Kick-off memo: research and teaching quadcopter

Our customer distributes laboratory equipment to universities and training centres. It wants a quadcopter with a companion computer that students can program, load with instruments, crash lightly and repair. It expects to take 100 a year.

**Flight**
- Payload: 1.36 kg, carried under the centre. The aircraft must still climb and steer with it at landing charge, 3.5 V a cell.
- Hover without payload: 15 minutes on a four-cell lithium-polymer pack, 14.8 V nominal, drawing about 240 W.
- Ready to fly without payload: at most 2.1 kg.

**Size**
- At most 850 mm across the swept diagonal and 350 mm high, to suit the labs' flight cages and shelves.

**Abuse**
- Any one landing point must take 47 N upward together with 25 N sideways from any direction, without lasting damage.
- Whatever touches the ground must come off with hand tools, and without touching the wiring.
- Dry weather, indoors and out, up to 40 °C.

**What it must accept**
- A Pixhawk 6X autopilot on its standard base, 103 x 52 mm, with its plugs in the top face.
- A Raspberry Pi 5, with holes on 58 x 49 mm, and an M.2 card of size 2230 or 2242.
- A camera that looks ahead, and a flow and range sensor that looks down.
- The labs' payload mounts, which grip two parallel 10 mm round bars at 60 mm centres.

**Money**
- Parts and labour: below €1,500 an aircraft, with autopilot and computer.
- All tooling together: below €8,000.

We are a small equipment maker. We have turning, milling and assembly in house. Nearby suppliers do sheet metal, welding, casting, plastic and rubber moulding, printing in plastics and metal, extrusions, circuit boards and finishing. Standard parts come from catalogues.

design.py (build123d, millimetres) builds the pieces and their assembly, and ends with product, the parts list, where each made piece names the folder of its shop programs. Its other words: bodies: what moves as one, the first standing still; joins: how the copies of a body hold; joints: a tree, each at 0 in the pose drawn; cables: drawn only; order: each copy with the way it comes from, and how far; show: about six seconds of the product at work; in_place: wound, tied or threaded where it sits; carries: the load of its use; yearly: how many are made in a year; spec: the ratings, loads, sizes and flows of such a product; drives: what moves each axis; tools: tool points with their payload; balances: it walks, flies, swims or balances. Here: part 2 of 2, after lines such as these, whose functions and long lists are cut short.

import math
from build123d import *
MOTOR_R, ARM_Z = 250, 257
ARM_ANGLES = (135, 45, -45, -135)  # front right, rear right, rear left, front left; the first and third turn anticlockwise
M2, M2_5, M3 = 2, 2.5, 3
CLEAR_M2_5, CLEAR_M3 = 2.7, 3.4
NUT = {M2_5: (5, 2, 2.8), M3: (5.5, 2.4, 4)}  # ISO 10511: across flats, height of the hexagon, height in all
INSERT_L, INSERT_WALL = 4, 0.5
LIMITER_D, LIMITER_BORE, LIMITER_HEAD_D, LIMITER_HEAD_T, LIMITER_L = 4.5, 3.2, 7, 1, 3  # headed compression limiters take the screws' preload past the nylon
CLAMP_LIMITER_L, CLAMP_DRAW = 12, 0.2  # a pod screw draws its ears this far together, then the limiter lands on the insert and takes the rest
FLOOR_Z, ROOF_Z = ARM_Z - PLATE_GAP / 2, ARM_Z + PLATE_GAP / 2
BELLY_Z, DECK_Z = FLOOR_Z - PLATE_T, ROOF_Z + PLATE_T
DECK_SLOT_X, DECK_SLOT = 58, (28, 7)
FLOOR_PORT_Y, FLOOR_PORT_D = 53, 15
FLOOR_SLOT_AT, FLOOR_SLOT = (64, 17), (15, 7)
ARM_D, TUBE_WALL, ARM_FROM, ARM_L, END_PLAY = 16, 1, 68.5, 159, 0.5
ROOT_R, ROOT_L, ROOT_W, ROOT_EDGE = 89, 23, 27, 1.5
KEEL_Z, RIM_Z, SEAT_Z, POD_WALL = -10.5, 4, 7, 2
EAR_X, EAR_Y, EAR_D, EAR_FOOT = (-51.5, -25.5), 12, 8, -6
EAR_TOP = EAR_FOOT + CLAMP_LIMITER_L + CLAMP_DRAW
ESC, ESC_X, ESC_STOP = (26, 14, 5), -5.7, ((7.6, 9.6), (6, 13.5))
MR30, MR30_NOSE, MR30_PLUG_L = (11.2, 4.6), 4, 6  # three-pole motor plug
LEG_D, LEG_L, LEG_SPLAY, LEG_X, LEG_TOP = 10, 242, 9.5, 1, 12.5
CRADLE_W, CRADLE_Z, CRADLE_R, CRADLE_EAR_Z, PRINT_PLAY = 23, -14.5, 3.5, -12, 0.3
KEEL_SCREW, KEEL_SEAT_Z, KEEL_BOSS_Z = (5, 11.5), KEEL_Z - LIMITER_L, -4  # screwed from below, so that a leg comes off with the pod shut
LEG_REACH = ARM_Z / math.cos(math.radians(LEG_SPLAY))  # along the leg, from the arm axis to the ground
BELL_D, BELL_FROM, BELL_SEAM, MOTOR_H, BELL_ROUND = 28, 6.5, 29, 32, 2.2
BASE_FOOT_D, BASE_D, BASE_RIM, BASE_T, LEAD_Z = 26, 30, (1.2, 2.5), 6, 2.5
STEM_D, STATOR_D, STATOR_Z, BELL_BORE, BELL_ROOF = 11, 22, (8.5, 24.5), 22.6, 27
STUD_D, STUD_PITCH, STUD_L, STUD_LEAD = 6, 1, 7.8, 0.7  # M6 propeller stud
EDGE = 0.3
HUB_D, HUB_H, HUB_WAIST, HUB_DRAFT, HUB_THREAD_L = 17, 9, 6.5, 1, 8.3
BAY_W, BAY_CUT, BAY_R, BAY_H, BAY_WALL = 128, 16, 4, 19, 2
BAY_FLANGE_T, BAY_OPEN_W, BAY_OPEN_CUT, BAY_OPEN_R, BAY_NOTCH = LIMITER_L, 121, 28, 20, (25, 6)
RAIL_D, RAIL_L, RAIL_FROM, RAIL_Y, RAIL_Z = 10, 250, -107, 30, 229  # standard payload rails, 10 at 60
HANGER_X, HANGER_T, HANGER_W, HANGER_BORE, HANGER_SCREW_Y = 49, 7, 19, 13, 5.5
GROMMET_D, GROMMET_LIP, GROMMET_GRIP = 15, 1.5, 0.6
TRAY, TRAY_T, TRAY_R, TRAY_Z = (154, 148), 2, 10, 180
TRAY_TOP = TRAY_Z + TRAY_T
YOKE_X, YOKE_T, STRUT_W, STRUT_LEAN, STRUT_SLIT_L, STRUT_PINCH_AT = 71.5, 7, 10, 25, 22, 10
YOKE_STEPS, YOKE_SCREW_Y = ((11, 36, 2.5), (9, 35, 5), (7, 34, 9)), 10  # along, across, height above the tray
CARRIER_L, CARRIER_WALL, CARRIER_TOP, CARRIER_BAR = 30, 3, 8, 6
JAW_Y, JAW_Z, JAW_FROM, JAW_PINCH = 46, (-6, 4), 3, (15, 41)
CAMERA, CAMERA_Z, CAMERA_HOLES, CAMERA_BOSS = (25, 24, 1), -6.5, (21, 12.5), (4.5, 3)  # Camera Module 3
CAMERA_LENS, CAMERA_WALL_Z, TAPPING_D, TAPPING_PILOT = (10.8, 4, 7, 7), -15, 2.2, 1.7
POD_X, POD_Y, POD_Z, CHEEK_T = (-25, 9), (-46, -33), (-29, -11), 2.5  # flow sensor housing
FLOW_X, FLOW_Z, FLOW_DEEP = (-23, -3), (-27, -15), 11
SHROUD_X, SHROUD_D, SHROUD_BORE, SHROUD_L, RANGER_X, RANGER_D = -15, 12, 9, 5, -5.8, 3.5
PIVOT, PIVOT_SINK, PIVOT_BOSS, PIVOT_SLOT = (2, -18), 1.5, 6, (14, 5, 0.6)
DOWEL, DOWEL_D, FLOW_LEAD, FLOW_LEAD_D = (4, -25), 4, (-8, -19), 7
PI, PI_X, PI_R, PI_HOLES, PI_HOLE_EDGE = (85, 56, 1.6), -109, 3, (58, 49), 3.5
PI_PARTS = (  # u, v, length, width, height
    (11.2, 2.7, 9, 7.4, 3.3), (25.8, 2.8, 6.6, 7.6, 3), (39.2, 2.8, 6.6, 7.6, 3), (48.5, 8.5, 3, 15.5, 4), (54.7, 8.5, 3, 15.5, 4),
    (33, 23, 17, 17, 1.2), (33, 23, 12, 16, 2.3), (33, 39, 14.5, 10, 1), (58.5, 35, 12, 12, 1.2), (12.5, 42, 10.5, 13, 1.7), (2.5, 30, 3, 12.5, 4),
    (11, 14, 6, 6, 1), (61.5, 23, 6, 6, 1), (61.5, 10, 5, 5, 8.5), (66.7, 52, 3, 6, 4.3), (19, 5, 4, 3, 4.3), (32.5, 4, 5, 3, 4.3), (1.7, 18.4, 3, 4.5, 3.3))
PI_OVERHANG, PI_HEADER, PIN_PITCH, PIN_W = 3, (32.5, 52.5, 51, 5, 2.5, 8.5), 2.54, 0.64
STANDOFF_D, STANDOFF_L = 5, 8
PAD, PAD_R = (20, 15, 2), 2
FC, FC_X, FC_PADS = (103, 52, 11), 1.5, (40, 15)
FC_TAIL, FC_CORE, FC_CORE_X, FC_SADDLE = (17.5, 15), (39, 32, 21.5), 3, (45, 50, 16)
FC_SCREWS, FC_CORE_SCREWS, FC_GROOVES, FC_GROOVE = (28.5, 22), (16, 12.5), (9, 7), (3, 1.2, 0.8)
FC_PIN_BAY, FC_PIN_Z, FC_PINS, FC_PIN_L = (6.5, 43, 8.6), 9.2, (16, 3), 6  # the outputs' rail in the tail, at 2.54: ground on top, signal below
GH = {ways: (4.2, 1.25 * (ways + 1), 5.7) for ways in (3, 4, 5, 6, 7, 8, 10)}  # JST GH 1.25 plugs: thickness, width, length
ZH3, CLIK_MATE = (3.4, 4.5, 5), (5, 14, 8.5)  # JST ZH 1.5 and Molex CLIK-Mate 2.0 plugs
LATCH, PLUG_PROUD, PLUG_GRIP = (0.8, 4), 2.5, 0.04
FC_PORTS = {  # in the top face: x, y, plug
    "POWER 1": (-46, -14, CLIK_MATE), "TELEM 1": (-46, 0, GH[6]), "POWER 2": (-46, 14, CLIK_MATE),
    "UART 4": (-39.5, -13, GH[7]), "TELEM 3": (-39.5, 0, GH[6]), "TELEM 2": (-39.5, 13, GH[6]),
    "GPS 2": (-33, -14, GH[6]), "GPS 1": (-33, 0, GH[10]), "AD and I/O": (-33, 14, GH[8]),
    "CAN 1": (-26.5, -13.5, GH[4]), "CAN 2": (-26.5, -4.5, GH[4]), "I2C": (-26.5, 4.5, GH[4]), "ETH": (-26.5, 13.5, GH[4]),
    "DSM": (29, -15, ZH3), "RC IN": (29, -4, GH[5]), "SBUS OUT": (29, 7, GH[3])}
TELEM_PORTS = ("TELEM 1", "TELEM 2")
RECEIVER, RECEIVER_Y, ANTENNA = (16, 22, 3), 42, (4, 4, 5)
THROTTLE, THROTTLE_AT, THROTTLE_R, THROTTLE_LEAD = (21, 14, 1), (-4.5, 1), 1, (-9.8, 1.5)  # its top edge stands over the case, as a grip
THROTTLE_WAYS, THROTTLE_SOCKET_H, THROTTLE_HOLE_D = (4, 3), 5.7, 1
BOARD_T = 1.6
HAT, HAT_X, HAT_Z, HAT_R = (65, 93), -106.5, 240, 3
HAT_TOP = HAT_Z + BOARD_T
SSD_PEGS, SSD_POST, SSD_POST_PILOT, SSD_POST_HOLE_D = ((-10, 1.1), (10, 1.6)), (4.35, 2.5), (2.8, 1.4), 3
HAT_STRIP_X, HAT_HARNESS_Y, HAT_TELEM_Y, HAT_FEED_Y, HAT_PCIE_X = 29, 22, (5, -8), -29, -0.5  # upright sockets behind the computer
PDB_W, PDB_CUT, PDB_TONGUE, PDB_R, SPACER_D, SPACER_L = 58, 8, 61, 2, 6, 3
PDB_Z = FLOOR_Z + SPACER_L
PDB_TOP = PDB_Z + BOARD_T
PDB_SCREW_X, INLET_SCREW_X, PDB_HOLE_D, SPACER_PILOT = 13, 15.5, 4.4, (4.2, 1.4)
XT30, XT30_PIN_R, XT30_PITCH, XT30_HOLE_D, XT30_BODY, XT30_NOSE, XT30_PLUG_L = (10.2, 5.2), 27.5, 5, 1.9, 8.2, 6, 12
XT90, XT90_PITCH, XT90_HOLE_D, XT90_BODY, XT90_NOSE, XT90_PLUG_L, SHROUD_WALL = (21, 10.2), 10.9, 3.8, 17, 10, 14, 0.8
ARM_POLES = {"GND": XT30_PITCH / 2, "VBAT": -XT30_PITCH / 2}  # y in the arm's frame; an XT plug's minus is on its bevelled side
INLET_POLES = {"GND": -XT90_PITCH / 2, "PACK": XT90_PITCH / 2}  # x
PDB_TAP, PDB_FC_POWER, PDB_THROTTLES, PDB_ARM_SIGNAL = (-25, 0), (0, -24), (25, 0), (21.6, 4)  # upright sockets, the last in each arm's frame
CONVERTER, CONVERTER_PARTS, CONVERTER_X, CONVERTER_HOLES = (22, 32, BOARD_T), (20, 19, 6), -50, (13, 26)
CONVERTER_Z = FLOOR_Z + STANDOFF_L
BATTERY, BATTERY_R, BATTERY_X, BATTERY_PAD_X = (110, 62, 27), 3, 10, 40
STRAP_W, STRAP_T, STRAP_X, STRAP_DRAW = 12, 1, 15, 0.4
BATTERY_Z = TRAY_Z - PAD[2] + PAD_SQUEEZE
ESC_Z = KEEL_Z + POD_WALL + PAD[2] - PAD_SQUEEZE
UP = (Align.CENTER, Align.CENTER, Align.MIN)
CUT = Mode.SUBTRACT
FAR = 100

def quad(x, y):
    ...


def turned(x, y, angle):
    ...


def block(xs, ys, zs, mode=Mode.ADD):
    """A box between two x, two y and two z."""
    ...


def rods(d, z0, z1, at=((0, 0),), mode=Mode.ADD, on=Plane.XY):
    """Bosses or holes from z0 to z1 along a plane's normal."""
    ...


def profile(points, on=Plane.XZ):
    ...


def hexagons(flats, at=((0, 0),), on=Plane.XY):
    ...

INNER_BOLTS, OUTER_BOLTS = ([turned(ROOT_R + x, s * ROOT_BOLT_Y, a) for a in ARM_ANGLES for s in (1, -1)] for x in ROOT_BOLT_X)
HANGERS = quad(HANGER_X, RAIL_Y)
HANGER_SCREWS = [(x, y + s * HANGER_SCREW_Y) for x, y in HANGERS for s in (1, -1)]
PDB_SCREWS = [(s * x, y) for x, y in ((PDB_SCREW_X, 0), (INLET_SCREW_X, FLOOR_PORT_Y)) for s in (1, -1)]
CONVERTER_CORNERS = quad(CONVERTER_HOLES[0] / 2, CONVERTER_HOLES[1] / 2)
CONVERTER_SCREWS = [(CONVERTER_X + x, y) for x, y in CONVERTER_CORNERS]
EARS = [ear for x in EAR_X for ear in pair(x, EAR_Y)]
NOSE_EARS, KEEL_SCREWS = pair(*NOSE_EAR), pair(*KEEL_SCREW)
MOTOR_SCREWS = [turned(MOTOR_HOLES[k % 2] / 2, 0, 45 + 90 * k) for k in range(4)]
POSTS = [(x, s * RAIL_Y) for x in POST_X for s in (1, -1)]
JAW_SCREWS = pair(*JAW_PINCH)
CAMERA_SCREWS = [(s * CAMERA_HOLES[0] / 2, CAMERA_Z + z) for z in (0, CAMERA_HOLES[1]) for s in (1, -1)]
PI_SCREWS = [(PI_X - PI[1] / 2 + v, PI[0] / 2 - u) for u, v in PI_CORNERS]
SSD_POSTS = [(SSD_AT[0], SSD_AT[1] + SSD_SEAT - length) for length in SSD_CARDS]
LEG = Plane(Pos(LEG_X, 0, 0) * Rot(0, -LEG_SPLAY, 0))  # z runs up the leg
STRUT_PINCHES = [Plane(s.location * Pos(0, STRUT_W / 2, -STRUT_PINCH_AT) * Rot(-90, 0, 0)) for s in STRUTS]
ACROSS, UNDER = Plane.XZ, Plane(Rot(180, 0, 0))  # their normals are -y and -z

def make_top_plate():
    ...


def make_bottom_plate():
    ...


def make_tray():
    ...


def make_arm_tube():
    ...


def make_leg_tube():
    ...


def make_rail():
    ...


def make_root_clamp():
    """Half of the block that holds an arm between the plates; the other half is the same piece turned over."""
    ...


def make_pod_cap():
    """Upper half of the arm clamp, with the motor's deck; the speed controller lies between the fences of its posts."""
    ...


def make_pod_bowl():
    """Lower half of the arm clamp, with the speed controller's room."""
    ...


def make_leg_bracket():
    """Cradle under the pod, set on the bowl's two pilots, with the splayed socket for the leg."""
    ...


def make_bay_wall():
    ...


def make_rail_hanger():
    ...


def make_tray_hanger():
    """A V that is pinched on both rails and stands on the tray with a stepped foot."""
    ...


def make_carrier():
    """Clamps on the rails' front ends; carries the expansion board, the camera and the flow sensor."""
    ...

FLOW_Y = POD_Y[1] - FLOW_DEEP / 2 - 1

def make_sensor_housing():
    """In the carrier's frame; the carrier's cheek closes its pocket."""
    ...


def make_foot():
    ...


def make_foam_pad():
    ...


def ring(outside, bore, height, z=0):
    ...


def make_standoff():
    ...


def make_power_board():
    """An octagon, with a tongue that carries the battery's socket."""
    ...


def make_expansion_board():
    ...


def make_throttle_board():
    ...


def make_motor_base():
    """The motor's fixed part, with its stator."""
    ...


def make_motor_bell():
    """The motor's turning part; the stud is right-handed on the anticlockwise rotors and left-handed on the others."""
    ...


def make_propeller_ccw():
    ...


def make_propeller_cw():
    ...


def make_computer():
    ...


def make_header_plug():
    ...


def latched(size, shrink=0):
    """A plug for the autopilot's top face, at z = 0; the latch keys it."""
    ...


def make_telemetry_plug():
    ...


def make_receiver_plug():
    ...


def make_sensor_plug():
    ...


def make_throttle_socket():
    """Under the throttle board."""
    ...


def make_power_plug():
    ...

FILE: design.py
def make_autopilot():
    length, width, height = FC
    core_top = (FC_CORE[0] - 2, FC_CORE[1] - 2)
    sockets = {plug: latched(plug, PLUG_GRIP) for plug in (*GH.values(), ZH3, CLIK_MATE)}
    with BuildPart() as part:
        with BuildSketch():
            RectangleRounded(length, width, 3)
        extrude(amount=FC_TAIL[1])
        step = length / 2 - FC_TAIL[0]
        extrude(profile([(-FAR, height), (step - 2, height), (step, FC_TAIL[1]), (-FAR, FC_TAIL[1])]), amount=FAR, both=True, mode=CUT)
        for s in (1, -1):
            extrude(profile([(s * width / 2, height - 1), (s * (width / 2 - 5), FC_TAIL[1]), (s * width / 2, FC_TAIL[1])], Plane.YZ), amount=FAR, both=True, mode=CUT)
        for z, size in ((height - 1, FC_SADDLE[:2]), (FC_SADDLE[2], (FC_CORE[0] + 1, FC_CORE[1] + 3)), (FC_CORE[2] - 1, FC_CORE[:2]), (FC_CORE[2], core_top)):
            with BuildSketch(Plane.XY.offset(z)):
                with Locations((FC_CORE_X, 0)):
                    RectangleRounded(*size, 2)
        loft(ruled=True)
        with BuildSketch(Plane.XY.offset(FC_CORE[2])):
            with Locations((FC_CORE_X, 0)):
                with GridLocations(FC_GROOVE[0], core_top[1], FC_GROOVES[0], 2):
                    Rectangle(FC_GROOVE[1], 2 * FC_GROOVE[0])
                with GridLocations(core_top[0], FC_GROOVE[0], 2, FC_GROOVES[1]):
                    Rectangle(2 * FC_GROOVE[0], FC_GROOVE[1])
        extrude(amount=-FC_GROOVE[2], mode=CUT)
        for x, y, plug in FC_PORTS.values():
            with Locations((x, y, height)):
                add(sockets[plug], mode=CUT)
        for screws, z, head in ((quad(*FC_SCREWS), height, 3.8), ([(FC_CORE_X + x, y) for x, y in quad(*FC_CORE_SCREWS)], FC_CORE[2], 3)):
            rods(head + 0.8, z - 1.6, z + head, screws, CUT)
            rods(head, z - 1.6, z - 0.4, screws)
            extrude(hexagons(1.5, screws, Plane.XY.offset(z - 1.4)), amount=1, mode=CUT)
        with BuildSketch(Plane.YZ.offset(length / 2)):
            with Locations((0, FC_PIN_Z)):
                Rectangle(*FC_PIN_BAY[1:])
        extrude(amount=-FC_PIN_BAY[0], mode=CUT)
        with BuildSketch(Plane.YZ.offset(length / 2 - FC_PIN_BAY[0])):
            with Locations((0, FC_PIN_Z)):
                with GridLocations(PIN_PITCH, PIN_PITCH, *FC_PINS):
                    Rectangle(PIN_W, PIN_W)
        extrude(amount=FC_PIN_L)
    return part.part


def slab(size, radius=1):
    with BuildPart() as part:
        with BuildSketch():
            RectangleRounded(*size[:2], radius)
        extrude(amount=size[2])
    return part.part


def make_receiver():
    with BuildPart() as part:
        add(slab(RECEIVER))
        with Locations((-3, -7, 0)):
            Box(*ANTENNA[:2], ANTENNA[2], align=UP)
        with Locations((1, 3, 0)):
            Box(9, 9, RECEIVER[2] + 0.8, align=UP)
    return part.part


def make_camera():
    """In the carrier's frame, looking along -x."""
    back = -CARRIER_WALL - CAMERA_BOSS[1]
    front, top = back - CAMERA[2], CAMERA_Z + CAMERA_HOLES[1] + 2
    square, deep, barrel, reach = CAMERA_LENS
    with BuildPart() as part:
        block((front, back), (-CAMERA[0] / 2, CAMERA[0] / 2), (top - CAMERA[1], top))
        block((front - deep, front), (-square / 2, square / 2), (CAMERA_Z - square / 2, CAMERA_Z + square / 2))
        rods(barrel, front - reach, front, [(0, CAMERA_Z)], on=Plane.YZ)
        rods(TAPPING_D + 0.1, front, back, CAMERA_SCREWS, CUT, Plane.YZ)
    return part.part


def make_flow_sensor():
    with BuildPart() as part:
        block((FLOW_X[0] + PRINT_PLAY, FLOW_X[1] - PRINT_PLAY), (POD_Y[1] - FLOW_DEEP + PRINT_PLAY, POD_Y[1] - PRINT_PLAY), (FLOW_Z[0], FLOW_Z[1] - PRINT_PLAY))
        for d, x in ((SHROUD_BORE - 2, SHROUD_X), (RANGER_D - 0.5, RANGER_X)):
            rods(d, FLOW_Z[0], FLOW_Z[0] + 1, [(x, FLOW_Y)], CUT)
    return part.part


def keyed(size, x0, x1, shrink=0, mode=Mode.ADD):
    """The XT connectors' section, with two corners cut so that it goes in one way only; along x, standing on z = 0."""
    half, low, high, cut = size[0] / 2 - shrink, shrink, size[1] - shrink, size[1] / 4
    outline = [(-half, low), (half - cut, low), (half, low + cut), (half, high - cut), (half - cut, high), (-half, high)]
    extrude(profile(outline, Plane.YZ.offset(x0)), amount=x1 - x0, dir=(1, 0, 0), mode=mode)


def make_spacer():
    """Soldered under the power board, so that the board is unscrewed from below."""
    with BuildPart() as part:
        rods(SPACER_D, 0, SPACER_L)
        rods(SPACER_PILOT[0], SPACER_L, SPACER_L + SPACER_PILOT[1])
        rods(M3, 0, FAR, mode=CUT)
    return part.part


def make_xt30_socket():
    with BuildPart() as part:
        keyed(XT30, 0, XT30_BODY)
        keyed(XT30, XT30_BODY, XT30_BODY + XT30_NOSE, SHROUD_WALL)
    return part.part


def make_xt30_plug():
    with BuildPart() as part:
        keyed(XT30, 0, XT30_PLUG_L)
        keyed(XT30, 0, XT30_NOSE, SHROUD_WALL + PLUG_GRIP / 2, CUT)
    return part.part


def make_xt90_socket():
    with BuildPart() as part:
        keyed(XT90, 0, XT90_BODY)
        keyed(XT90, XT90_BODY - XT90_NOSE, XT90_BODY, SHROUD_WALL + PLUG_GRIP / 2, CUT)
    return part.part


def make_xt90_plug():
    with BuildPart() as part:
        keyed(XT90, 0, XT90_PLUG_L)
        keyed(XT90, -XT90_NOSE, 0, SHROUD_WALL)
    return part.part


def make_speed_controller():
    """Its supply and signal leads are at -x, its motor socket at +x."""
    with BuildPart() as part:
        add(slab(ESC))
        keyed(MR30, ESC[0] / 2 - MR30_NOSE, ESC[0] / 2, SHROUD_WALL + PLUG_GRIP / 2, CUT)
    return part.part


def make_motor_plug():
    with BuildPart() as part:
        keyed(MR30, 0, MR30_PLUG_L)
        keyed(MR30, -MR30_NOSE, 0, SHROUD_WALL)
    return part.part


def make_converter():
    """Its parts hang toward the floor's window; its leads leave the top."""
    with BuildPart() as part:
        add(slab(CONVERTER))
        Box(*CONVERTER_PARTS, align=(Align.CENTER, Align.CENTER, Align.MAX))
        rods(CLEAR_M2_5, 0, BOARD_T, CONVERTER_CORNERS, CUT)
    return part.part


def make_card_post():
    """Soldered on the expansion board; carries the end of an M.2 card."""
    with BuildPart() as part:
        rods(SSD_POST[0], 0, SSD_POST[1])
        rods(SSD_POST_PILOT[0], -SSD_POST_PILOT[1], 0)
        rods(M2, -FAR, FAR, mode=CUT)
    return part.part


def make_battery():
    with BuildPart() as part:
        Box(*BATTERY, align=(Align.CENTER, Align.CENTER, Align.MAX))
        fillet(part.edges(), BATTERY_R)
    return part.part


def make_strap():
    """Round the battery and up through two of the tray's slots; z counts from the tray's top."""
    width, height = BATTERY[1] - STRAP_DRAW, TRAY_TOP - BATTERY_Z + BATTERY[2] - STRAP_DRAW / 2
    with BuildPart() as part:
        with BuildSketch(Plane.YZ):
            with Locations((0, -height / 2)):
                RectangleRounded(width + 2 * STRAP_T, height + 2 * STRAP_T, BATTERY_R + STRAP_T)
                RectangleRounded(width, height, BATTERY_R, mode=CUT)
        extrude(amount=STRAP_W / 2, both=True)
    return part.part


def make_grommet():
    with BuildPart() as part:
        rods(HANGER_BORE, -HANGER_T / 2, HANGER_T / 2, on=Plane.YZ)
        for s in (1, -1):
            rods(GROMMET_D, s * HANGER_T / 2, s * (HANGER_T / 2 + GROMMET_LIP), on=Plane.YZ)
        rods(RAIL_D - GROMMET_GRIP, -HANGER_T, HANGER_T, mode=CUT, on=Plane.YZ)
    return part.part


# Standard parts

def cap_screw(d, length):
    """ISO 4762."""
    head, key = {M2_5: (4.5, 2), M3: (5.5, 2.5)}[d]
    with BuildPart() as part:
        revolve(profile([(0, -length), (d / 2, -length), (d / 2, 0), (head / 2, 0), (head / 2, d - EDGE), (head / 2 - EDGE, d), (0, d)]), Axis.Z)
        extrude(hexagons(key, on=Plane.XY.offset(d)), amount=-d / 2, mode=CUT)
    return part.part


def dome_screw(d, length):
    """ISO 7380 button head, or the pan head of the smallest screws."""
    head, height, key = {M2: (4, 1.6, 1.3), TAPPING_D: (4.2, 1.8, 1.3), M2_5: (4.7, 1.4, 1.5), M3: (5.7, 1.65, 2)}[d]
    with BuildPart() as part:
        with BuildSketch(Plane.XZ):
            with BuildLine():
                Polyline((key * 0.7, height), (0, height), (0, -length), (d / 2, -length), (d / 2, 0), (head / 2, 0), (head / 2, EDGE))
                RadiusArc((head / 2, EDGE), (key * 0.7, height), -head / 2)
            make_face()
        revolve(axis=Axis.Z)
        extrude(hexagons(key, on=Plane.XY.offset(height)), amount=-height * 0.6, mode=CUT)
    return part.part


def locknut(d):
    flats, hexagon, height = NUT[d]
    with BuildPart() as part:
        extrude(hexagons(flats), amount=hexagon)
        rods(flats - 0.3, hexagon, height)
        rods(d, 0, height, mode=CUT)
    return part.part


def limiter(length):
    """A headed compression limiter, from under its head down."""
    with BuildPart() as part:
        rods(LIMITER_D, -length, 0)
        rods(LIMITER_HEAD_D, 0, LIMITER_HEAD_T)
        rods(LIMITER_BORE, -length, LIMITER_HEAD_T, mode=CUT)
    return part.part


# Where things stand

ARMS = [Pos(0, 0, ARM_Z) * Rot(0, 0, a) for a in ARM_ANGLES]
PODS = [arm * Pos(MOTOR_R, 0, 0) for arm in ARMS]
MOTORS = [pod * Pos(0, 0, SEAT_Z) for pod in PODS]
CARRIER = Pos(RAIL_FROM, 0, RAIL_Z)
EXPANSION = Pos(HAT_X, 0, HAT_Z)
PI_Z = HAT_TOP + STANDOFF_L
COMPUTER = Pos(PI_X - PI[1] / 2, PI[0] / 2, PI_Z) * Rot(0, 0, -90)
AUTOPILOT = Pos(FC_X, 0, DECK_Z + PAD[2])
PORTS = {name: AUTOPILOT * Pos(x, y, FC[2]) for name, (x, y, _) in FC_PORTS.items()}
THROTTLES = AUTOPILOT * Plane.YZ.offset(FC[0] / 2).location * Pos((FC_PINS[0] - THROTTLE_WAYS[0]) / 2 * PIN_PITCH, FC_PIN_Z)
XT30S = [Rot(0, 0, a) * Pos(XT30_PIN_R, 0, PDB_TOP) for a in ARM_ANGLES]
INLET = Plane((0, FLOOR_PORT_Y - XT90[1] / 2, PDB_Z), x_dir=(0, 0, -1), z_dir=(0, 1, 0)).location  # it opens downward, through the bottom plate
YOKES = [Pos(s * YOKE_X, 0, RAIL_Z) for s in (1, -1)]
OVER = Rot(180, 0, 0)
ALONG_X = Rot(0, 90, 0)

if __name__ == "__main__":
    root_clamp, arm_tube, pod_cap, pod_bowl, leg_bracket = make_root_clamp(), make_arm_tube(), make_pod_cap(), make_pod_bowl(), make_leg_bracket()
    leg_tube, foot, rail, rail_hanger, tray_hanger = make_leg_tube(), make_foot(), make_rail(), make_rail_hanger(), make_tray_hanger()
    motor_base, motor_bell, propeller_ccw, propeller_cw = make_motor_base(), make_motor_bell(), make_propeller_ccw(), make_propeller_cw()
    pad, standoff, spacer, grommet, strap, telemetry_plug = make_foam_pad(), make_standoff(), make_spacer(), make_grommet(), make_strap(), make_telemetry_plug()
    esc, motor_plug, xt30_socket, xt30_plug, card_post = make_speed_controller(), make_motor_plug(), make_xt30_socket(), make_xt30_plug(), make_card_post()
    bolt_3x40, bolt_3x38, bolt_25x14 = cap_screw(M3, 40), cap_screw(M3, 38), cap_screw(M2_5, 14)
    button_3x18, button_3x16, button_3x10, button_3x8, button_3x6 = (dome_screw(M3, length) for length in (18, 16, 10, 8, 6))
    button_25x6, button_25x5, tapping_screw = dome_screw(M2_5, 6), dome_screw(M2_5, 5), dome_screw(TAPPING_D, 6.5)

    nut_3, nut_25, short_limiter, clamp_limiter = locknut(M3), locknut(M2_5), limiter(LIMITER_L), limiter(CLAMP_LIMITER_L)
    insert_3, insert_25 = (ring(d + 2 * INSERT_WALL, d, INSERT_L, -INSERT_L) for d in (M3, M2_5))
    pinches = [*[(yoke * pinch.location, STRUT_W) for yoke in YOKES for pinch in STRUT_PINCHES],
               *[(CARRIER * Pos(x, y, JAW_Z[0]) * OVER * Rot(0, 0, 30), JAW_Z[1] - JAW_Z[0]) for x, y in JAW_SCREWS]]
    pivot = CARRIER * ACROSS.location * Pos(*PIVOT)
    tray_screws = quad(YOKE_X, YOKE_SCREW_Y)
    ear_seats, nose_seats, motor_seats, keel_seats = ([pod * Pos(x, y, z) * Rot(turn, 0, 0) for pod in PODS for x, y in at] for at, z, turn in (
        (EARS, EAR_TOP, 0), (NOSE_EARS, SEAT_Z, 0), (MOTOR_SCREWS, RIM_Z, 180), (KEEL_SCREWS, KEEL_SEAT_Z, 180)))
    bay_seats, on_limiter = [Pos(x, y, DECK_Z + BAY_FLANGE_T) for x, y in INNER_BOLTS], Pos(0, 0, LIMITER_HEAD_T)

    assembly = Compound(children=[
        Pos(0, 0, BELLY_Z) * make_bottom_plate(),  # Bottom plate-1
        Pos(0, 0, ROOF_Z) * make_top_plate(),  # Top plate-1
        Pos(0, 0, DECK_Z) * make_bay_wall(),  # Bay wall-1
        *[arm * Pos(ROOT_R, 0, 0) * Rot(turn, 0, 0) * root_clamp for arm in ARMS for turn in (180, 0)],  # Root clamp
        *[arm * Pos(ARM_FROM, 0, 0) * ALONG_X * arm_tube for arm in ARMS],  # Arm tube
        *[pod * pod_cap for pod in PODS],  # Pod cap
        *[pod * pod_bowl for pod in PODS],  # Pod bowl
        *[pod * leg_bracket for pod in PODS],  # Leg bracket
        *[pod * LEG.location * Pos(0, 0, -LEG_TOP - LEG_L) * leg_tube for pod in PODS],  # Leg tube
        *[pod * LEG.location * Pos(0, 0, -LEG_REACH) * foot for pod in PODS],  # Foot
        *[pod * Pos(ESC_X, 0, ESC_Z) * esc for pod in PODS],  # Speed controller
        *[pod * Pos(ESC_X + ESC[0] / 2, 0, ESC_Z) * motor_plug for pod in PODS],  # Motor plug
        *[motor * motor_base for motor in MOTORS],  # Motor base
        *[motor * motor_bell for motor in MOTORS[::2]],  # Motor bell RH
        *[motor * motor_bell for motor in MOTORS[1::2]],  # Motor bell LH
        *[motor * Pos(0, 0, MOTOR_H) * propeller_ccw for motor in MOTORS[::2]],  # Propeller CCW
        *[motor * Pos(0, 0, MOTOR_H) * propeller_cw for motor in MOTORS[1::2]],  # Propeller CW
        *[Pos(RAIL_FROM, s * RAIL_Y, RAIL_Z) * ALONG_X * rail for s in (1, -1)],  # Rail
        *[Pos(x, y, RAIL_Z) * rail_hanger for x, y in HANGERS],  # Rail hanger
        *[Pos(x, y, RAIL_Z) * grommet for x, y in HANGERS],  # Grommet
        *[yoke * tray_hanger for yoke in YOKES],  # Tray hanger
        Pos(0, 0, TRAY_Z) * make_tray(),  # Tray-1
        Pos(BATTERY_X, 0, BATTERY_Z) * make_battery(),  # Battery-1
        *[Pos(s * STRAP_X, 0, TRAY_TOP) * strap for s in (1, -1)],  # Battery strap
        CARRIER * make_carrier(),  # Carrier-1
        CARRIER * make_sensor_housing(),  # Sensor housing-1
        CARRIER * make_flow_sensor(),  # Flow sensor-1
        CARRIER * make_camera(),  # Camera-1
        EXPANSION * make_expansion_board(),  # Expansion board-1
        *[EXPANSION * Pos(x, y, BOARD_T) * card_post for x, y in SSD_POSTS],  # Card post
        EXPANSION * Pos(*SSD_POSTS[1], BOARD_T + SSD_POST[1]) * dome_screw(M2, 3),  # Card screw-1
        COMPUTER * make_computer(),  # Computer-1
        COMPUTER * Pos(*PI_HEADER[:2], PI[2] + PI_HEADER[4]) * make_header_plug(),  # Header plug-1
        AUTOPILOT * make_autopilot(),  # Autopilot-1
        *[PORTS[name] * telemetry_plug for name in TELEM_PORTS],  # Telemetry plug
        PORTS["RC IN"] * make_receiver_plug(),  # Receiver plug-1
        PORTS["UART 4"] * make_sensor_plug(),  # Sensor plug-1
        THROTTLES * make_throttle_board(),  # Throttle board-1
        THROTTLES * make_throttle_socket(),  # Throttle socket-1
        PORTS["POWER 1"] * make_power_plug(),  # Power plug-1
        Pos(0, RECEIVER_Y, DECK_Z + PAD[2]) * make_receiver(),  # Receiver-1
        Pos(0, 0, PDB_Z) * make_power_board(),  # Power board-1
        *[place * xt30_socket for place in XT30S],  # Arm socket
        *[place * Pos(XT30_BODY, 0, 0) * xt30_plug for place in XT30S],  # Arm plug
        INLET * make_xt90_socket(),  # Inlet socket-1
        INLET * Pos(XT90_BODY, 0, 0) * make_xt90_plug(),  # Battery plug-1
        Pos(CONVERTER_X, 0, CONVERTER_Z) * make_converter(),  # Converter-1
        *[pod * Pos(ESC_X, 0, KEEL_Z + POD_WALL) * pad for pod in PODS],  # Foam pad
        *[Pos(FC_X + x, y, DECK_Z) * pad for x, y in quad(*FC_PADS)],  # Foam pad
        Pos(0, RECEIVER_Y, DECK_Z) * Rot(0, 0, 90) * pad,  # Foam pad-9
        *[Pos(BATTERY_X + s * BATTERY_PAD_X, 0, TRAY_Z - PAD[2]) * pad for s in (1, -1)],  # Foam pad
        *[Pos(x, y, HAT_TOP) * standoff for x, y in PI_SCREWS],  # Standoff
        *[Pos(x, y, FLOOR_Z) * standoff for x, y in CONVERTER_SCREWS],  # Standoff
        *[Pos(x, y, FLOOR_Z) * spacer for x, y in PDB_SCREWS],  # Spacer
        *[seat * short_limiter for seat in motor_seats + nose_seats + keel_seats + bay_seats],  # Limiter
        *[seat * clamp_limiter for seat in ear_seats],  # Clamp limiter
        *[seat * on_limiter * bolt_3x40 for seat in bay_seats],  # Inner clamp bolt
        *[Pos(x, y, DECK_Z) * bolt_3x38 for x, y in OUTER_BOLTS],  # Outer clamp bolt
        *[seat * on_limiter * button_3x18 for seat in ear_seats],  # Pod screw
        *[seat * on_limiter * button_3x8 for seat in nose_seats],  # Nose screw
        *[seat * on_limiter * button_3x8 for seat in keel_seats],  # Keel screw
        *[Pos(x, y, BELLY_Z) * OVER * nut_3 for x, y in INNER_BOLTS + OUTER_BOLTS],  # Locknut
        *[seat * on_limiter * button_3x10 for seat in motor_seats],  # Motor screw
        pivot * Pos(0, 0, -POD_Y[0] - PIVOT_SINK) * button_3x16,  # Sensor screw-1
        *[Pos(x, y, BELLY_Z) * OVER * button_3x6 for x, y in PDB_SCREWS],  # Board screw
        *[Pos(x, y, TRAY_Z) * OVER * button_3x6 for x, y in tray_screws],  # Plate screw
        *[Pos(RAIL_FROM + x, y, HAT_TOP) * button_3x6 for x, y in POSTS],  # Plate screw
        *[Pos(x, y, TRAY_TOP) * OVER * insert_3 for x, y in tray_screws],  # Insert
        *[Pos(RAIL_FROM + x, y, HAT_Z) * insert_3 for x, y in POSTS],  # Insert
        pivot * Pos(0, 0, -POD_Y[1]) * insert_3,  # Insert-9
        *[pod * Pos(x, y, RIM_Z) * insert_3 for pod in PODS for x, y in NOSE_EARS],  # Insert
        *[pod * Pos(x, y, KEEL_Z) * OVER * insert_3 for pod in PODS for x, y in KEEL_SCREWS],  # Insert
        *[pod * Pos(x, y, EAR_FOOT) * insert_3 for pod in PODS for x, y in EARS],  # Insert
        *[Pos(x, y, FLOOR_Z) * button_25x6 for x, y in HANGER_SCREWS],  # Hanger screw
        *[Pos(x, y, BELLY_Z) * insert_25 for x, y in HANGER_SCREWS],  # Hanger insert
        *[place * bolt_25x14 for place, _ in pinches],  # Pinch screw
        *[place * Pos(0, 0, -grip) * OVER * Rot(0, 0, 30) * nut_25 for place, grip in pinches],  # Pinch nut
        *[Pos(x, y, z) * Rot(turn, 0, 0) * button_25x5 for z, turn in ((HAT_Z, 180), (PI_Z + PI[2], 0)) for x, y in PI_SCREWS],  # Standoff screw
        *[Pos(x, y, z) * Rot(turn, 0, 0) * button_25x5 for z, turn in ((BELLY_Z, 180), (CONVERTER_Z + BOARD_T, 0)) for x, y in CONVERTER_SCREWS],  # Standoff screw
        *[CARRIER * Pos(-CARRIER_WALL - CAMERA_BOSS[1] - CAMERA[2], y, z) * Rot(0, -90, 0) * tapping_screw for y, z in CAMERA_SCREWS],  # Camera screw
    ])


# The product

def copies(name, first, count=1):
    return [f"{name}-{n}" for n in range(first, first + count)]


def of_arm(name, k, each=1, after=0):
    """The copies of a piece on arm k, 0 to 3."""
    return copies(name, after + k * each + 1, each)


def bell_of(k):
    return f"Motor bell {('RH', 'LH')[k % 2]}-{k // 2 + 1}"


def propeller_of(k):
    return f"Propeller {('CCW', 'CW')[k % 2]}-{k // 2 + 1}"


def put(names, way=None, travel=20):
    names = [names] if isinstance(names, str) else names
    return {"put": names, "from": list(way), "travel": travel} if way else {"put": names}


def group(name, *steps):
    return {"group": name, "steps": list(steps)}


def way_of(place, vector):
    return list(Vector(vector).transform(Plane(place).reverse_transform, is_direction=True))


def point_of(place, point):
    return list((place * Pos(*point)).position)


ABOVE, BELOW, AHEAD, BEHIND, RIGHT, LEFT = (0, 0, 1), (0, 0, -1), (-1, 0, 0), (1, 0, 0), (0, 1, 0), (0, -1, 0)
ROTORS = [f"rotor {k + 1}" for k in range(4)]
AUTOPILOT_PLUGS = [*copies("Telemetry plug", 1, len(TELEM_PORTS)), "Receiver plug-1", "Sensor plug-1", "Power plug-1"]
BAY_LIMITERS = copies("Limiter", 33, 8)


def arm_inserts(k):
    """In the bowl's nose, in its keel, and in the bracket's ears."""
    return of_arm("Insert", k, 2, 9), of_arm("Insert", k, 2, 17), of_arm("Insert", k, 4, 25)


def arm_limiters(k):
    """Under the motor, in the cap's ears and nose, and in the bracket's sole."""
    return of_arm("Limiter", k, 4), of_arm("Clamp limiter", k, 4) + of_arm("Limiter", k, 2, 16), of_arm("Limiter", k, 2, 24)


def arm_joins(k):
    n, (nose, keel, ears), (deck, cap, sole) = k + 1, arm_inserts(k), arm_limiters(k)
    return [
        *[[one, f"{holder}-{n}", "press"] for holder, inserts in (("Pod cap", deck + cap), ("Pod bowl", nose + keel), ("Leg bracket", ears + sole))
          for one in inserts],  # all inserts and limiters are knurled and melted in
        [f"Leg tube-{n}", f"Leg bracket-{n}", "glue"], [f"Foot-{n}", f"Leg tube-{n}", "press"], [f"Foam pad-{n}", f"Pod bowl-{n}", "glue"],
        [f"Arm socket-{n}", "Power board-1", "solder"], [f"Spacer-{n}", "Power board-1", "solder"],
        [f"Arm plug-{n}", f"Arm socket-{n}", "press"], [f"Motor plug-{n}", f"Speed controller-{n}", "press"],  # plugs hold by their sprung contacts
    ]


def arm_steps(k):
    """The pod is built in its cap, upside down on the bench: the controller is plugged to the motor in the open, and the bowl, which has no lead, shuts it."""
    n, (nose, keel, ears), (deck, cap, sole), (lower, upper) = k + 1, arm_inserts(k), arm_limiters(k), of_arm("Root clamp", k, 2)
    down_leg = way_of(PODS[k] * LEG.location, BELOW)
    return [
        group(f"bowl {n}", put(f"Pod bowl-{n}"), put(nose, ABOVE), put(keel, BELOW), put(f"Foam pad-{n}", ABOVE)),
        group(f"leg {n}", put(f"Leg bracket-{n}"), put(ears, ABOVE), put(sole, BELOW, 30), put(f"Leg tube-{n}", down_leg, 30), put(f"Foot-{n}", down_leg, 25)),
        group(f"arm {n}", put(f"Pod cap-{n}"), put(deck, BELOW), put(cap, ABOVE), put([f"Motor base-{n}", bell_of(k)], ABOVE), put(of_arm("Motor screw", k, 4), BELOW),
              put(f"Speed controller-{n}", BELOW), put(f"Motor plug-{n}", way_of(PODS[k], BEHIND), MR30_NOSE + 1),
              # The controller's leads, with their XT30 and GH plugs on, are fed through the tube's free bore before it is laid on its key.
              put(f"Arm tube-{n}", BELOW), put(f"@bowl {n}", BELOW), put(of_arm("Nose screw", k, 2), ABOVE, 30), put(f"@leg {n}", BELOW),
              put(of_arm("Pod screw", k, 4), ABOVE, 30), put(of_arm("Keel screw", k, 2), BELOW), put(lower, BELOW), put(upper, ABOVE)),
    ]


def cable(d, colour, *stops, on=Pos()):
    """stops: a point and a direction each; on: the frame in which they are given."""
    return {"d": d, "finish": f"{colour} rubber", "through": [["frame", point_of(on, point), way_of(on, way)] for point, way in stops]}


def arch(start, end, level, bend):
    """Stops of a lead that leaves one upright socket or slot, runs across at a level, and enters the next."""
    across = Vector(end[0] - start[0], end[1] - start[1])
    way, rise = across.normalized(), math.copysign(1, level - start[2])
    shoulders = [bend, across.length - bend] if across.length > 2 * bend + 1 else [across.length / 2]
    return [(start, (0, 0, rise)), *[(tuple(Vector(start[0], start[1], level) + way * along), tuple(way)) for along in shoulders],
            (end, (0, 0, math.copysign(1, end[2] - level)))]


BATTERY_LEAD_D, POWER_D, PHASE_D, FEED_D, LEAD_D, SIGNAL_D, RIBBON_T = 5.5, 2.7, 2.2, 1.8, 1.5, 1.2, 0.4  # silicone wire of 10, 16, 18, 20, 22 and 26 AWG
SOCKET_H = {"GH": 4.2, "XH": 7, "CLIK-Mate": 7, "PHD": 6, "Micro-Fit": 10}
BEND, UNDER_ROOF, OVER_AUTOPILOT = 6.5, ROOF_Z - 6.5, DECK_Z + PAD[2] + FC[2] + PLUG_PROUD + 6.5
ESC_FACE, MOUTH_R = MOTOR_R + ESC_X - ESC[0] / 2, ROOT_R - ROOT_L
TWIST_R, TWIST_PITCH, TWIST_TURNS, STRAND_ANGLE = 4.5, 32, 4, {"VBAT": -135, "GND": -45, "signal": 20}  # a loose twist in the tube stores 38 of slack


def strand(net):
    """Stops of one lead of the twist, at each quarter turn; it begins and ends straight."""
    step, last, stops = TWIST_PITCH / 4, 4 * TWIST_TURNS, []
    for k in range(last + 1):
        y, z = turned(TWIST_R, 0, STRAND_ANGLE[net] + 90 * k)
        way = tuple(Vector(TWIST_PITCH / math.tau, -z, y).normalized()) if 0 < k < last else BEHIND
        stops.append(((MOUTH_R + step * (k + (k > 0) + (k == last)), y, z), way))
    return stops


def arm_cables(k):
    arm, plug_z, lead_z = ARMS[k], PDB_TOP + XT30[1] / 2 - ARM_Z, strand("GND")[-1][0][2]
    pairs = [cable(POWER_D, colour, ((XT30_PIN_R + XT30_BODY + XT30_PLUG_L, ARM_POLES[net], plug_z), BEHIND), *strand(net),
                   ((ESC_FACE, *strand(net)[-1][0][1:]), BEHIND), on=arm) for colour, net in (("red", "VBAT"), ("black", "GND"))]
    plug, top, low = ESC_X + ESC[0] / 2 + MR30_PLUG_L, SEAT_Z + LEAD_Z, ESC_Z + MR30[1] / 2
    phases = [cable(PHASE_D, "light grey", ((BELL_D / 2, s * 2.3, top), BEHIND), ((BELL_D / 2 + (top - low) / 2, s * 2.6, (top + low) / 2), BELOW),
                    ((plug, s * 3, low), AHEAD), on=PODS[k]) for s in (-1, 0, 1)]
    socket_r, socket_y = PDB_ARM_SIGNAL
    signal = cable(SIGNAL_D, "light grey", ((socket_r, socket_y, PDB_TOP + SOCKET_H["GH"] - ARM_Z), ABOVE), ((socket_r + BEND, socket_y, 2), BEHIND),
                   *strand("signal"), ((ESC_FACE, 0, lead_z), BEHIND), on=arm)
    return [*pairs, *phases, signal]


def autopilot_lead(port, slot, *stops):
    """From a plug on the autopilot, over its end and down through a slot of the top plate."""
    return cable(LEAD_D, "light grey", *arch(point_of(PORTS[port], (0, 0, PLUG_PROUD)), (*slot, DECK_Z), OVER_AUTOPILOT, BEND), *stops)


def socket_lead(port, slot, socket):
    return autopilot_lead(port, slot, *arch((*slot, ROOF_Z), socket, UNDER_ROOF, BEND)[1:])


def battery_lead(x):
    """Round the pack's front end, up past the tray's right edge, and into the plug from below."""
    end, z, side = BATTERY_X - BATTERY[0] / 2, BATTERY_Z - BATTERY[2] / 2 - 3 - x / 2, TRAY[1] / 2 + BATTERY_LEAD_D
    start, rise, plug_z = BATTERY[1] / 2 - 2 * BATTERY_LEAD_D, TRAY_TOP - z, PDB_Z - XT90_BODY - XT90_PLUG_L
    return cable(BATTERY_LEAD_D, "light grey", ((end, start, z), AHEAD), ((end - (side - start) / 2, (side + start) / 2, z), RIGHT), ((end, side, z), BEHIND),
                 ((x - rise, side, z), BEHIND), ((x, side, TRAY_TOP), ABOVE), ((x, (side + FLOOR_PORT_Y) / 2, (TRAY_TOP + plug_z) / 2), (0, -1, 0.22)),
                 ((x, FLOOR_PORT_Y, plug_z), ABOVE))


def body_cables():
    on_strip = lambda y, kind: (HAT_X + HAT_STRIP_X, y, HAT_TOP + SOCKET_H[kind])
    converter = lambda x, y: (CONVERTER_X + x, y, CONVERTER_Z + BOARD_T)
    header = point_of(COMPUTER, (*PI_HEADER[:2], PI[2] + PI_HEADER[4] + PI_HEADER[5]))
    pcie, csi = (point_of(COMPUTER, (u, v, PI[2] + high)) for u, v, _, _, high in (PI_PARTS[10], PI_PARTS[3]))
    nose, edge, flow_slot, rc = HAT_X - HAT[0] / 2, HAT[1] / 2, (-FLOOR_SLOT_AT[0], -FLOOR_SLOT_AT[1]), point_of(PORTS["RC IN"], (0, 0, PLUG_PROUD))
    throttles = point_of(THROTTLES, (*THROTTLE_LEAD, THROTTLE[2] + SIGNAL_D / 2))
    return [
        *[battery_lead(x) for x in INLET_POLES.values()],
        *[cable(LEAD_D, colour, *arch((PDB_TAP[0], PDB_TAP[1] + y, PDB_TOP + SOCKET_H["XH"]), converter(8, y), UNDER_ROOF, BEND))
          for colour, y in (("red", 3.75), ("red", 1.25), ("black", -1.25), ("black", -3.75))],
        *[cable(FEED_D, colour, *arch(converter(-2, y - 4), on_strip(HAT_FEED_Y + y, "Micro-Fit"), UNDER_ROOF + 2, BEND + 1))
          for colour, y in (("red", 4.5), ("black", 1.5), ("black", -1.5), ("red", -4.5))],
        socket_lead("POWER 1", (-DECK_SLOT_X, -10), (*PDB_FC_POWER, PDB_TOP + SOCKET_H["CLIK-Mate"])),
        cable(SIGNAL_D, "light grey", (throttles, BELOW), *arch((DECK_SLOT_X, throttles[1], ROOF_Z), (*PDB_THROTTLES, PDB_TOP + SOCKET_H["GH"]), UNDER_ROOF, BEND)),
        socket_lead("TELEM 1", (-DECK_SLOT_X - 1, 0), on_strip(HAT_TELEM_Y[1], "GH")), socket_lead("TELEM 2", (-DECK_SLOT_X, 10), on_strip(HAT_TELEM_Y[0], "GH")),
        autopilot_lead("UART 4", (-DECK_SLOT_X, -6), ((*flow_slot, FLOOR_Z + 5), BELOW), ((*flow_slot, BELLY_Z - 3), BELOW), ((-YOKE_X - 3, -15, RAIL_Z - 7), (-1, 0, -0.7)),
                       (point_of(CARRIER, (2, -18, FLOW_LEAD[1])), AHEAD), *[(point_of(CARRIER, (FLOW_LEAD[0], POD_Y[1] + y, FLOW_LEAD[1])), LEFT) for y in (5, -PRINT_PLAY)]),
        cable(SIGNAL_D, "light grey", (rc, ABOVE), ((rc[0], rc[1] + BEND, rc[2] + BEND), RIGHT), ((rc[0], FC[1] / 2, rc[2] + 2), (0, 1, -0.6)),
              ((RECEIVER[0] / 2, RECEIVER_Y, DECK_Z + PAD[2] + 1.5), AHEAD)),
        *[cable(LEAD_D, "light grey", *arch((header[0], header[1] + y, header[2]), on_strip(HAT_HARNESS_Y + to, "PHD"), header[2] + BEND, BEND))
          for y, to in ((23, 0), (-8, -5))],
        cable(RIBBON_T, "light grey", (pcie, ABOVE), ((pcie[0], pcie[1] + 3, pcie[2] + 3), RIGHT), ((pcie[0], edge + 3, pcie[2] - 3), BELOW),
              ((pcie[0], edge + 3, HAT_TOP + 4), BELOW), ((HAT_X + HAT_PCIE_X, edge, HAT_TOP + 1), LEFT)),
        cable(RIBBON_T, "light grey", (point_of(CARRIER, (-CARRIER_WALL - CAMERA_BOSS[1] - CAMERA[2], csi[1], CARRIER_TOP - 2)), AHEAD),
              ((nose + 3, csi[1], HAT_Z - 3), AHEAD), ((nose - 1.5, csi[1], HAT_Z + 2), ABOVE), ((nose - 1, csi[1], csi[2] - 2), ABOVE),
              ((nose + 5, csi[1], csi[2] + 3.5), BEHIND), (csi, BELOW)),
    ]


def made(name, material, finish, **more):
    return {name: {"folder": name.lower().replace(" ", "_"), "material": material, "finish": finish, **more}}


def bought(name, what, finish, material, grams, **more):
    return {name: {"bought": what, "finish": finish, "material": material, "grams": grams, **more}}


def tapped(d, pitch, z0, z1, x=0, y=0):
    return {"male": False, "d": d, "pitch": pitch, "from": [x, y, z0], "to": [x, y, z1]}


GREY, PAINTED = "#d9dadc plastic", "#d2d4d6 paint"
SHEET = TUBE = "aluminium 6061-T6"
MOTOR = "brushless outrunner motor 2216, 1100 rpm/V, 16.8 V 24 A, balanced, M6 stud right- or left-hand, 18 AWG leads"
STUD = {"male": True, "d": STUD_D, "pitch": STUD_PITCH, "from": [0, 0, MOTOR_H], "to": [0, 0, MOTOR_H + STUD_L]}
HUB_THREAD = tapped(STUD_D, STUD_PITCH, 0, HUB_THREAD_L)
PAYLOAD_KG, FULL_THRUST_N, LANDING_N, DRIFT_N = 1.36, 12, 47, 25

product = {
    "name": "Quadcopter with companion computer",
    "yearly": 100,
    "pieces": {
        **made("Bottom plate", SHEET, PAINTED), **made("Top plate", SHEET, PAINTED), **made("Tray", SHEET, PAINTED),
        **made("Arm tube", TUBE, PAINTED), **made("Leg tube", TUBE, PAINTED), **made("Rail", TUBE, PAINTED),
        **made("Root clamp", "PA12", GREY), **made("Pod cap", "PA12", GREY), **made("Pod bowl", "PA12", GREY), **made("Leg bracket", "PA12", GREY),
        **made("Bay wall", "PA12", GREY), **made("Rail hanger", "PA12", GREY), **made("Tray hanger", "PA12", GREY), **made("Carrier", "PA12", GREY),
        **made("Sensor housing", "PA12", GREY),
        **made("Foot", "rubber EPDM", "#d9dadc rubber"), **made("Foam pad", "foam", "light grey foam"),
        **made("Standoff", "aluminium 6061-T6", "aluminium"),
        **made("Power board", "FR4", "white plastic"), **made("Expansion board", "FR4", "white plastic"), **made("Throttle board", "FR4", "white plastic"),
        **bought("Motor base", MOTOR, "aluminium", "aluminium 6061-T6", 38, threads=[tapped(M3, 0.5, 0, BASE_T, x, y) for x, y in MOTOR_SCREWS]),
        **bought("Motor bell RH", MOTOR, "aluminium", "aluminium 7075-T6", 28, threads=[STUD]),
        **bought("Motor bell LH", MOTOR, "aluminium", "aluminium 7075-T6", 28, threads=[{**STUD, "left": True}]),
        **bought("Propeller CCW", "self-tightening propeller 9450, anticlockwise, metal hub nut M6 right-hand", GREY, "PA6-GF30", 11, threads=[HUB_THREAD]),
        **bought("Propeller CW", "self-tightening propeller 9450, clockwise, metal hub nut M6 left-hand", GREY, "PA6-GF30", 11, threads=[{**HUB_THREAD, "left": True}]),
        **bought("Speed controller", "sleeved brushless speed controller 30 A, 4S, freewheeling, with MR30 socket", "black plastic", "FR4", 9),
        **bought("Motor plug", "MR30 three-pole plug 30 A", "yellow plastic", "PA6", 1),
        **bought("Battery", "lithium-polymer pack 4S 14.8 V 5000 mAh 30C with 10 AWG leads and balance lead", GREY, "lithium-polymer", 440),
        **bought("Battery strap", "hook-and-loop strap 12 x 250", "light grey fabric", "fabric", 4),
        **bought("Battery plug", "XT90 plug 90 A", "yellow plastic", "PA6", 8), **bought("Inlet socket", "XT90 upright board socket 90 A", "yellow plastic", "PA6", 7),
        **bought("Arm plug", "XT30 plug 30 A", "yellow plastic", "PA6", 1), **bought("Arm socket", "XT30PW-F socket 30 A", "yellow plastic", "PA6", 1.5),
        **bought("Spacer", "surface-mount threaded spacer M3 x 3, tinned", "zinc steel", "steel DC01", 0.6, threads=[tapped(M3, 0.5, 0, SPACER_L + SPACER_PILOT[1])]),
        **bought("Card post", "surface-mount threaded spacer M2 x 2.5, tinned", "zinc steel", "steel DC01", 0.3, threads=[tapped(M2, 0.4, -SSD_POST_PILOT[1], SSD_POST[1])]),
        **bought("Converter", "two-channel step-down converter 7-26 V to 5.1 V, 5 A and 6 A, each current-limited", "dark grey plastic", "FR4", 14),
        **bought("Autopilot", "Pixhawk 6X flight controller on standard base, 5 V 3 W", GREY, "aluminium 6061-T6", 74),
        **bought("Telemetry plug", "JST GH plug, 6-way", "white plastic", "PA6", 0.2), **bought("Receiver plug", "JST GH plug, 5-way", "white plastic", "PA6", 0.2),
        **bought("Sensor plug", "JST GH plug, 7-way", "white plastic", "PA6", 0.2),
        **bought("Throttle socket", "socket strip 3 x 4, 2.54 pitch, 5.7 high", GREY, "PBT-GF30", 0.8),
        **bought("Power plug", "Molex CLIK-Mate plug, 6-way, 2.0 pitch, 3 A", "white plastic", "PA6", 0.4),
        **bought("Header plug", "40-way header plug 2.54", GREY, "PBT-GF30", 3),
        **bought("Receiver", "2.4 GHz radio receiver with ceramic antenna, 5 V 0.5 W", GREY, "FR4", 2),
        **bought("Computer", "Raspberry Pi 5 single-board computer, 5 V 12 W", GREY, "FR4", 46),
        **bought("Camera", "camera module 12 MP, 3.3 V 1 W", "dark grey plastic", "FR4", 4),
        **bought("Flow sensor", "optical flow and time-of-flight sensor, 5 V 0.5 W", "dark grey plastic", "FR4", 4),
        **bought("Grommet", "rubber grommet for 10 mm tube, 13 mm hole", "light grey rubber", "rubber EPDM", 0.8),
        **bought("Limiter", "headed compression limiter M3 x 3, knurled", "aluminium", "aluminium 6061-T6", 0.15),
        **bought("Clamp limiter", "headed compression limiter M3 x 12, knurled", "aluminium", "aluminium 6061-T6", 0.3),
        "Insert": {"bought": "INSERT M3x4"}, "Hanger insert": {"bought": "INSERT M2.5x4"},
        # Every nut is a locknut on an open face; screws in inserts, standoffs, spacers and the motor base go in with thread locker
        **{name: {"bought": size, "finish": "zinc steel"} for name, size in {
            "Inner clamp bolt": "ISO4762 M3x40", "Outer clamp bolt": "ISO4762 M3x38", "Pinch screw": "ISO4762 M2.5x14",
            "Pod screw": "ISO7380 M3x18", "Sensor screw": "ISO7380 M3x16", "Motor screw": "ISO7380 M3x10", "Board screw": "ISO7380 M3x6", "Keel screw": "ISO7380 M3x8",
            "Nose screw": "ISO7380 M3x8", "Plate screw": "ISO7380 M3x6", "Hanger screw": "ISO7380 M2.5x6", "Standoff screw": "ISO7380 M2.5x5",
            "Card screw": "ISO7045 M2x3", "Camera screw": "TAPPING 2.2x6.5", "Locknut": "ISO10511 M3", "Pinch nut": "ISO10511 M2.5"}.items()},
    },
    "bodies": {"frame": ["Bottom plate-1"], **{rotor: [bell_of(k), propeller_of(k)] for k, rotor in enumerate(ROTORS)}},

    "joins": [
        *[join for k in range(4) for join in arm_joins(k)],
        *[[f"Hanger insert-{n + 1}", f"Rail hanger-{n // 2 + 1}", "press"] for n in range(8)],
        *[[f"Grommet-{n + 1}", f"Rail-{n // 2 + 1}", "press"] for n in range(4)],
        *[[f"Insert-{n + 1}", f"Tray hanger-{yoke}", "press"] for n, yoke in enumerate((1, 2, 2, 1))],
        *[[one, "Carrier-1", "press"] for one in copies("Insert", 5, 5)], *[[one, "Bay wall-1", "press"] for one in BAY_LIMITERS],
        *[[holder, one, "clamp"] for holder in ("Tray hanger-1", "Tray hanger-2", "Carrier-1") for one in copies("Rail", 1, 2)],
        *[[one, other, "glue"] for one in copies("Foam pad", 5, 4) for other in ("Top plate-1", "Autopilot-1")],
        *[["Foam pad-9", other, "glue"] for other in ("Top plate-1", "Receiver-1")], *[[one, "Tray-1", "glue"] for one in copies("Foam pad", 10, 2)],
        *[[one, "Battery-1", "tie"] for one in copies("Battery strap", 1, 2)],  # each strap is also drawn tight round the tray
        ["Flow sensor-1", "Sensor housing-1", "glue"],
        *[[one, "Autopilot-1", "press"] for one in AUTOPILOT_PLUGS],  # these plugs latch
        ["Inlet socket-1", "Power board-1", "solder"], *[[one, "Expansion board-1", "solder"] for one in copies("Card post", 1, 2)],
        ["Throttle socket-1", "Throttle board-1", "solder"],
        ["Battery plug-1", "Inlet socket-1", "press"], ["Header plug-1", "Computer-1", "press"],
        ["Throttle socket-1", "Autopilot-1", "press"],  # these three hold by their sprung contacts
    ],
    "joints": [{"name": rotor, "type": "hinge", "on": "frame", "moves": rotor, "at": point_of(MOTORS[k], (0, 0, STATOR_Z[1] / 2)), "axis": [0, 0, (-1) ** k]}
               for k, rotor in enumerate(ROTORS)],
    # Direct drive at 0.0087 N m/A: 0.15 N m at 17 A, 0.18 N m at 21 A; hover with the payload takes 0.12 N m. A propeller gives 12 N at 10,000 rpm, for which
    # the motor needs 9.1 V of back-EMF and 4.9 V for winding, commutation, controller and leads: 14 V, the landing limit. Above that the autopilot scales the
    # throttle with the pack's voltage, so 48 N is there for the whole flight: 2.6 times the empty weight, and 1.5 times the weight with the full payload.
    "drives": [{"joint": rotor, "by": [f"Motor base-{k + 1}", bell_of(k)], "rated": 0.15, "peak": 0.18, "speed": 60000} for k, rotor in enumerate(ROTORS)],
    "tools": [{"on": "Tray-1", "at": [0, 0, TRAY_TOP], "payload_kg": PAYLOAD_KG}],
    "carries": [{"on": ["Tray-1"], "newtons": round(PAYLOAD_KG * 9.81, 1)}],
    "balances": True,
    # Supply rails
    #   14.8 V (16.8 V full), 16 A in hover and 89 A at the most: battery, 10 AWG pair, XT90 (90 A), the power board's shunt, and a fuse for each branch.
    #     The autopilot lands at 3.5 V a cell. The pack has no protection circuit of its own; it is charged off the aircraft, on a balance charger.
    #   5.2 V, 3 A: the power board's own converter, six-way CLIK-Mate lead, autopilot's POWER 1; the autopilot feeds the receiver and the flow sensor.
    #   5.1 V, 5 A: 6.3 A fuse, JST XH, first channel of the converter, Micro-Fit plug, expansion board, header harness, computer.
    #   5.1 V, 6 A: second channel, the same plug, a resettable fuse at each port, then servos, LED ring, actuator and other payloads.
    #   3.3 V, 2 A for the M.2 slot and 0.5 A for the chips: the expansion board's own regulators, from the computer's rail.
    # Motors 1 to 4, 21 A each: 30 A fuse, XT30 (30 A), 16 AWG pair in the arm, 30 A controller in the pod, MR30 (30 A), three 18 AWG leads.
    #   The throttle board takes four outputs and their ground off the autopilot's pin rail; its five-core lead goes down the aft slot to a JST GH
    #   on the power board, where each controller has a two-way JST GH beside its XT30.
    #   They are sensorless, and don't brake: that would unscrew the propellers.
    # Sensors: battery volts and current by I2C in the POWER 1 lead, flow and range on UART 4 (7-way), receiver on RC IN (5-way), camera on the computer's ribbon socket.
    #   TELEM 1 and 2 (6-way) go to the expansion board; a 35 mm ribbon carries PCIe to it. Its harness is keyed at the board, and too short to go on the computer end for end.
    # Stop: the radio's kill switch cuts all four controllers through receiver and autopilot; the battery plug isolates everything.
    # Service: a leg comes off with its bracket after six screws, with the pod shut; two more free the bowl, and the controller lies open: it is
    #   unplugged from the motor and the power board, and its leads are drawn out through the tube with their plugs on;
    #   the computer lifts off the M.2 slot after four screws; an arm lifts out after the top plate and two plugs.
    "cables": [*[one for k in range(4) for one in arm_cables(k)], *body_cables()],
    "order": [
        *[step for k in range(4) for step in arm_steps(k)],
        *[group(f"hanger {n + 1}", put(f"Rail hanger-{n + 1}"), put(of_arm("Hanger insert", n, 2), ABOVE), put(f"Grommet-{n + 1}", BEHIND)) for n in range(4)],
        group("power board", put("Power board-1"), put(copies("Arm socket", 1, 4), ABOVE), put([*copies("Spacer", 1, 4), "Inlet socket-1"], BELOW)),
        *[group(f"tray hanger {n + 1}", put(f"Tray hanger-{n + 1}"), put([f"Insert-{i}" for i in inserts], BELOW),
                *[put(f"{name}-{2 * n + i + 1}", way_of(pinch.location, way)) for i, pinch in enumerate(STRUT_PINCHES)
                  for name, way in (("Pinch screw", ABOVE), ("Pinch nut", BELOW))]) for n, inserts in enumerate(((1, 4), (2, 3)))],
        group("expansion board", put("Expansion board-1"), put([*copies("Card post", 1, 2), *copies("Standoff", 1, 4)], ABOVE),
              put(copies("Standoff screw", 1, 4), BELOW), put("Card screw-1", ABOVE)),
        group("throttle board", put("Throttle board-1"), put("Throttle socket-1", AHEAD)), group("bay wall", put("Bay wall-1"), put(BAY_LIMITERS, ABOVE)),
        group("sensor", put("Sensor housing-1"), put("Flow sensor-1", RIGHT)),
        group("carrier", put("Carrier-1"), put(copies("Insert", 5, 4), ABOVE), put("Insert-9", LEFT), put(copies("Pinch screw", 5, 2), BELOW),
              put(copies("Pinch nut", 5, 2), ABOVE), put("Camera-1", AHEAD, 30), put(copies("Camera screw", 1, 4), AHEAD), put("@sensor", LEFT),
              put("Sensor screw-1", LEFT), put("@expansion board", ABOVE), put(copies("Plate screw", 5, 4), ABOVE), put("Computer-1", ABOVE),
              put(copies("Standoff screw", 5, 4), ABOVE), put("Header plug-1", ABOVE)),
        put("Bottom plate-1"), *[put(f"@hanger {n}", BELOW) for n in (1, 2, 3, 4)], put(copies("Hanger screw", 1, 8), ABOVE),
        put("@power board", ABOVE, 30), put(copies("Board screw", 1, 4), BELOW), put(copies("Standoff", 5, 4), ABOVE), put(copies("Standoff screw", 9, 4), BELOW),
        put("Converter-1", ABOVE), put(copies("Standoff screw", 13, 4), ABOVE),
        # The bottom plate lies on a stand at its height above the floor, so that each arm rests on its own foot and on its clamp's two pilots.
        *[put(f"@arm {n}", ABOVE, 40) for n in (1, 2, 3, 4)], *[put(f"Arm plug-{k + 1}", way_of(ARMS[k], BEHIND), 10) for k in range(4)],
        put("Top plate-1", ABOVE), put("@bay wall", ABOVE), put(copies("Inner clamp bolt", 1, 8) + copies("Outer clamp bolt", 1, 8), ABOVE, 50),
        put(copies("Locknut", 1, 16), BELOW), put(copies("Foam pad", 5, 5), ABOVE, 30), put(["Autopilot-1", "Receiver-1"], ABOVE, 30), put(AUTOPILOT_PLUGS, ABOVE),
        {"put": ["@throttle board"], "path": [[THROTTLE_SOCKET_H + PRINT_PLAY, 0, 0], [0, 0, BAY_H]]},
        put(copies("Rail", 1, 2), BEHIND, 200), put("@tray hanger 1", BEHIND, 90), put("@tray hanger 2", AHEAD, 50), put("Tray-1", BELOW),
        put(copies("Plate screw", 1, 4), BELOW), put("@carrier", AHEAD, 50), put(copies("Foam pad", 10, 2), BELOW), put("Battery-1", BELOW),
        {"put": copies("Battery strap", 1, 2), "in_place": "threaded"}, put("Battery plug-1", BELOW, 15),
        put([propeller_of(k) for k in range(4)], ABOVE),
    ],
    "show": [
        {"move": dict.fromkeys(ROTORS, 360), "seconds": 1.5},
        {"move": dict.fromkeys(ROTORS, 1800), "seconds": 2, "steady": True},
        {"move": dict(zip(ROTORS, (3240, 2700, 3240, 2700))), "seconds": 1.5, "steady": True},
        {"move": dict(zip(ROTORS, (3600, 3060, 3600, 3060))), "seconds": 1},
    ],
    "spec": {
        "grams": 1900,
        "volts": 14.8, "watts": 240, "run_hours": 0.25,
        # On one of the four like arms: full thrust, a 3 g landing on two feet, and a drift that one foot stops, along the arm and across it.
        "loads": [{"on": "Motor base-1", "newtons": FULL_THRUST_N, "way": ABOVE}, {"on": "Foot-1", "newtons": LANDING_N, "way": ABOVE},
                  *[{"on": "Foot-1", "newtons": DRIFT_N, "way": way_of(ARMS[0], way)} for way in (AHEAD, RIGHT)]],
    },
}
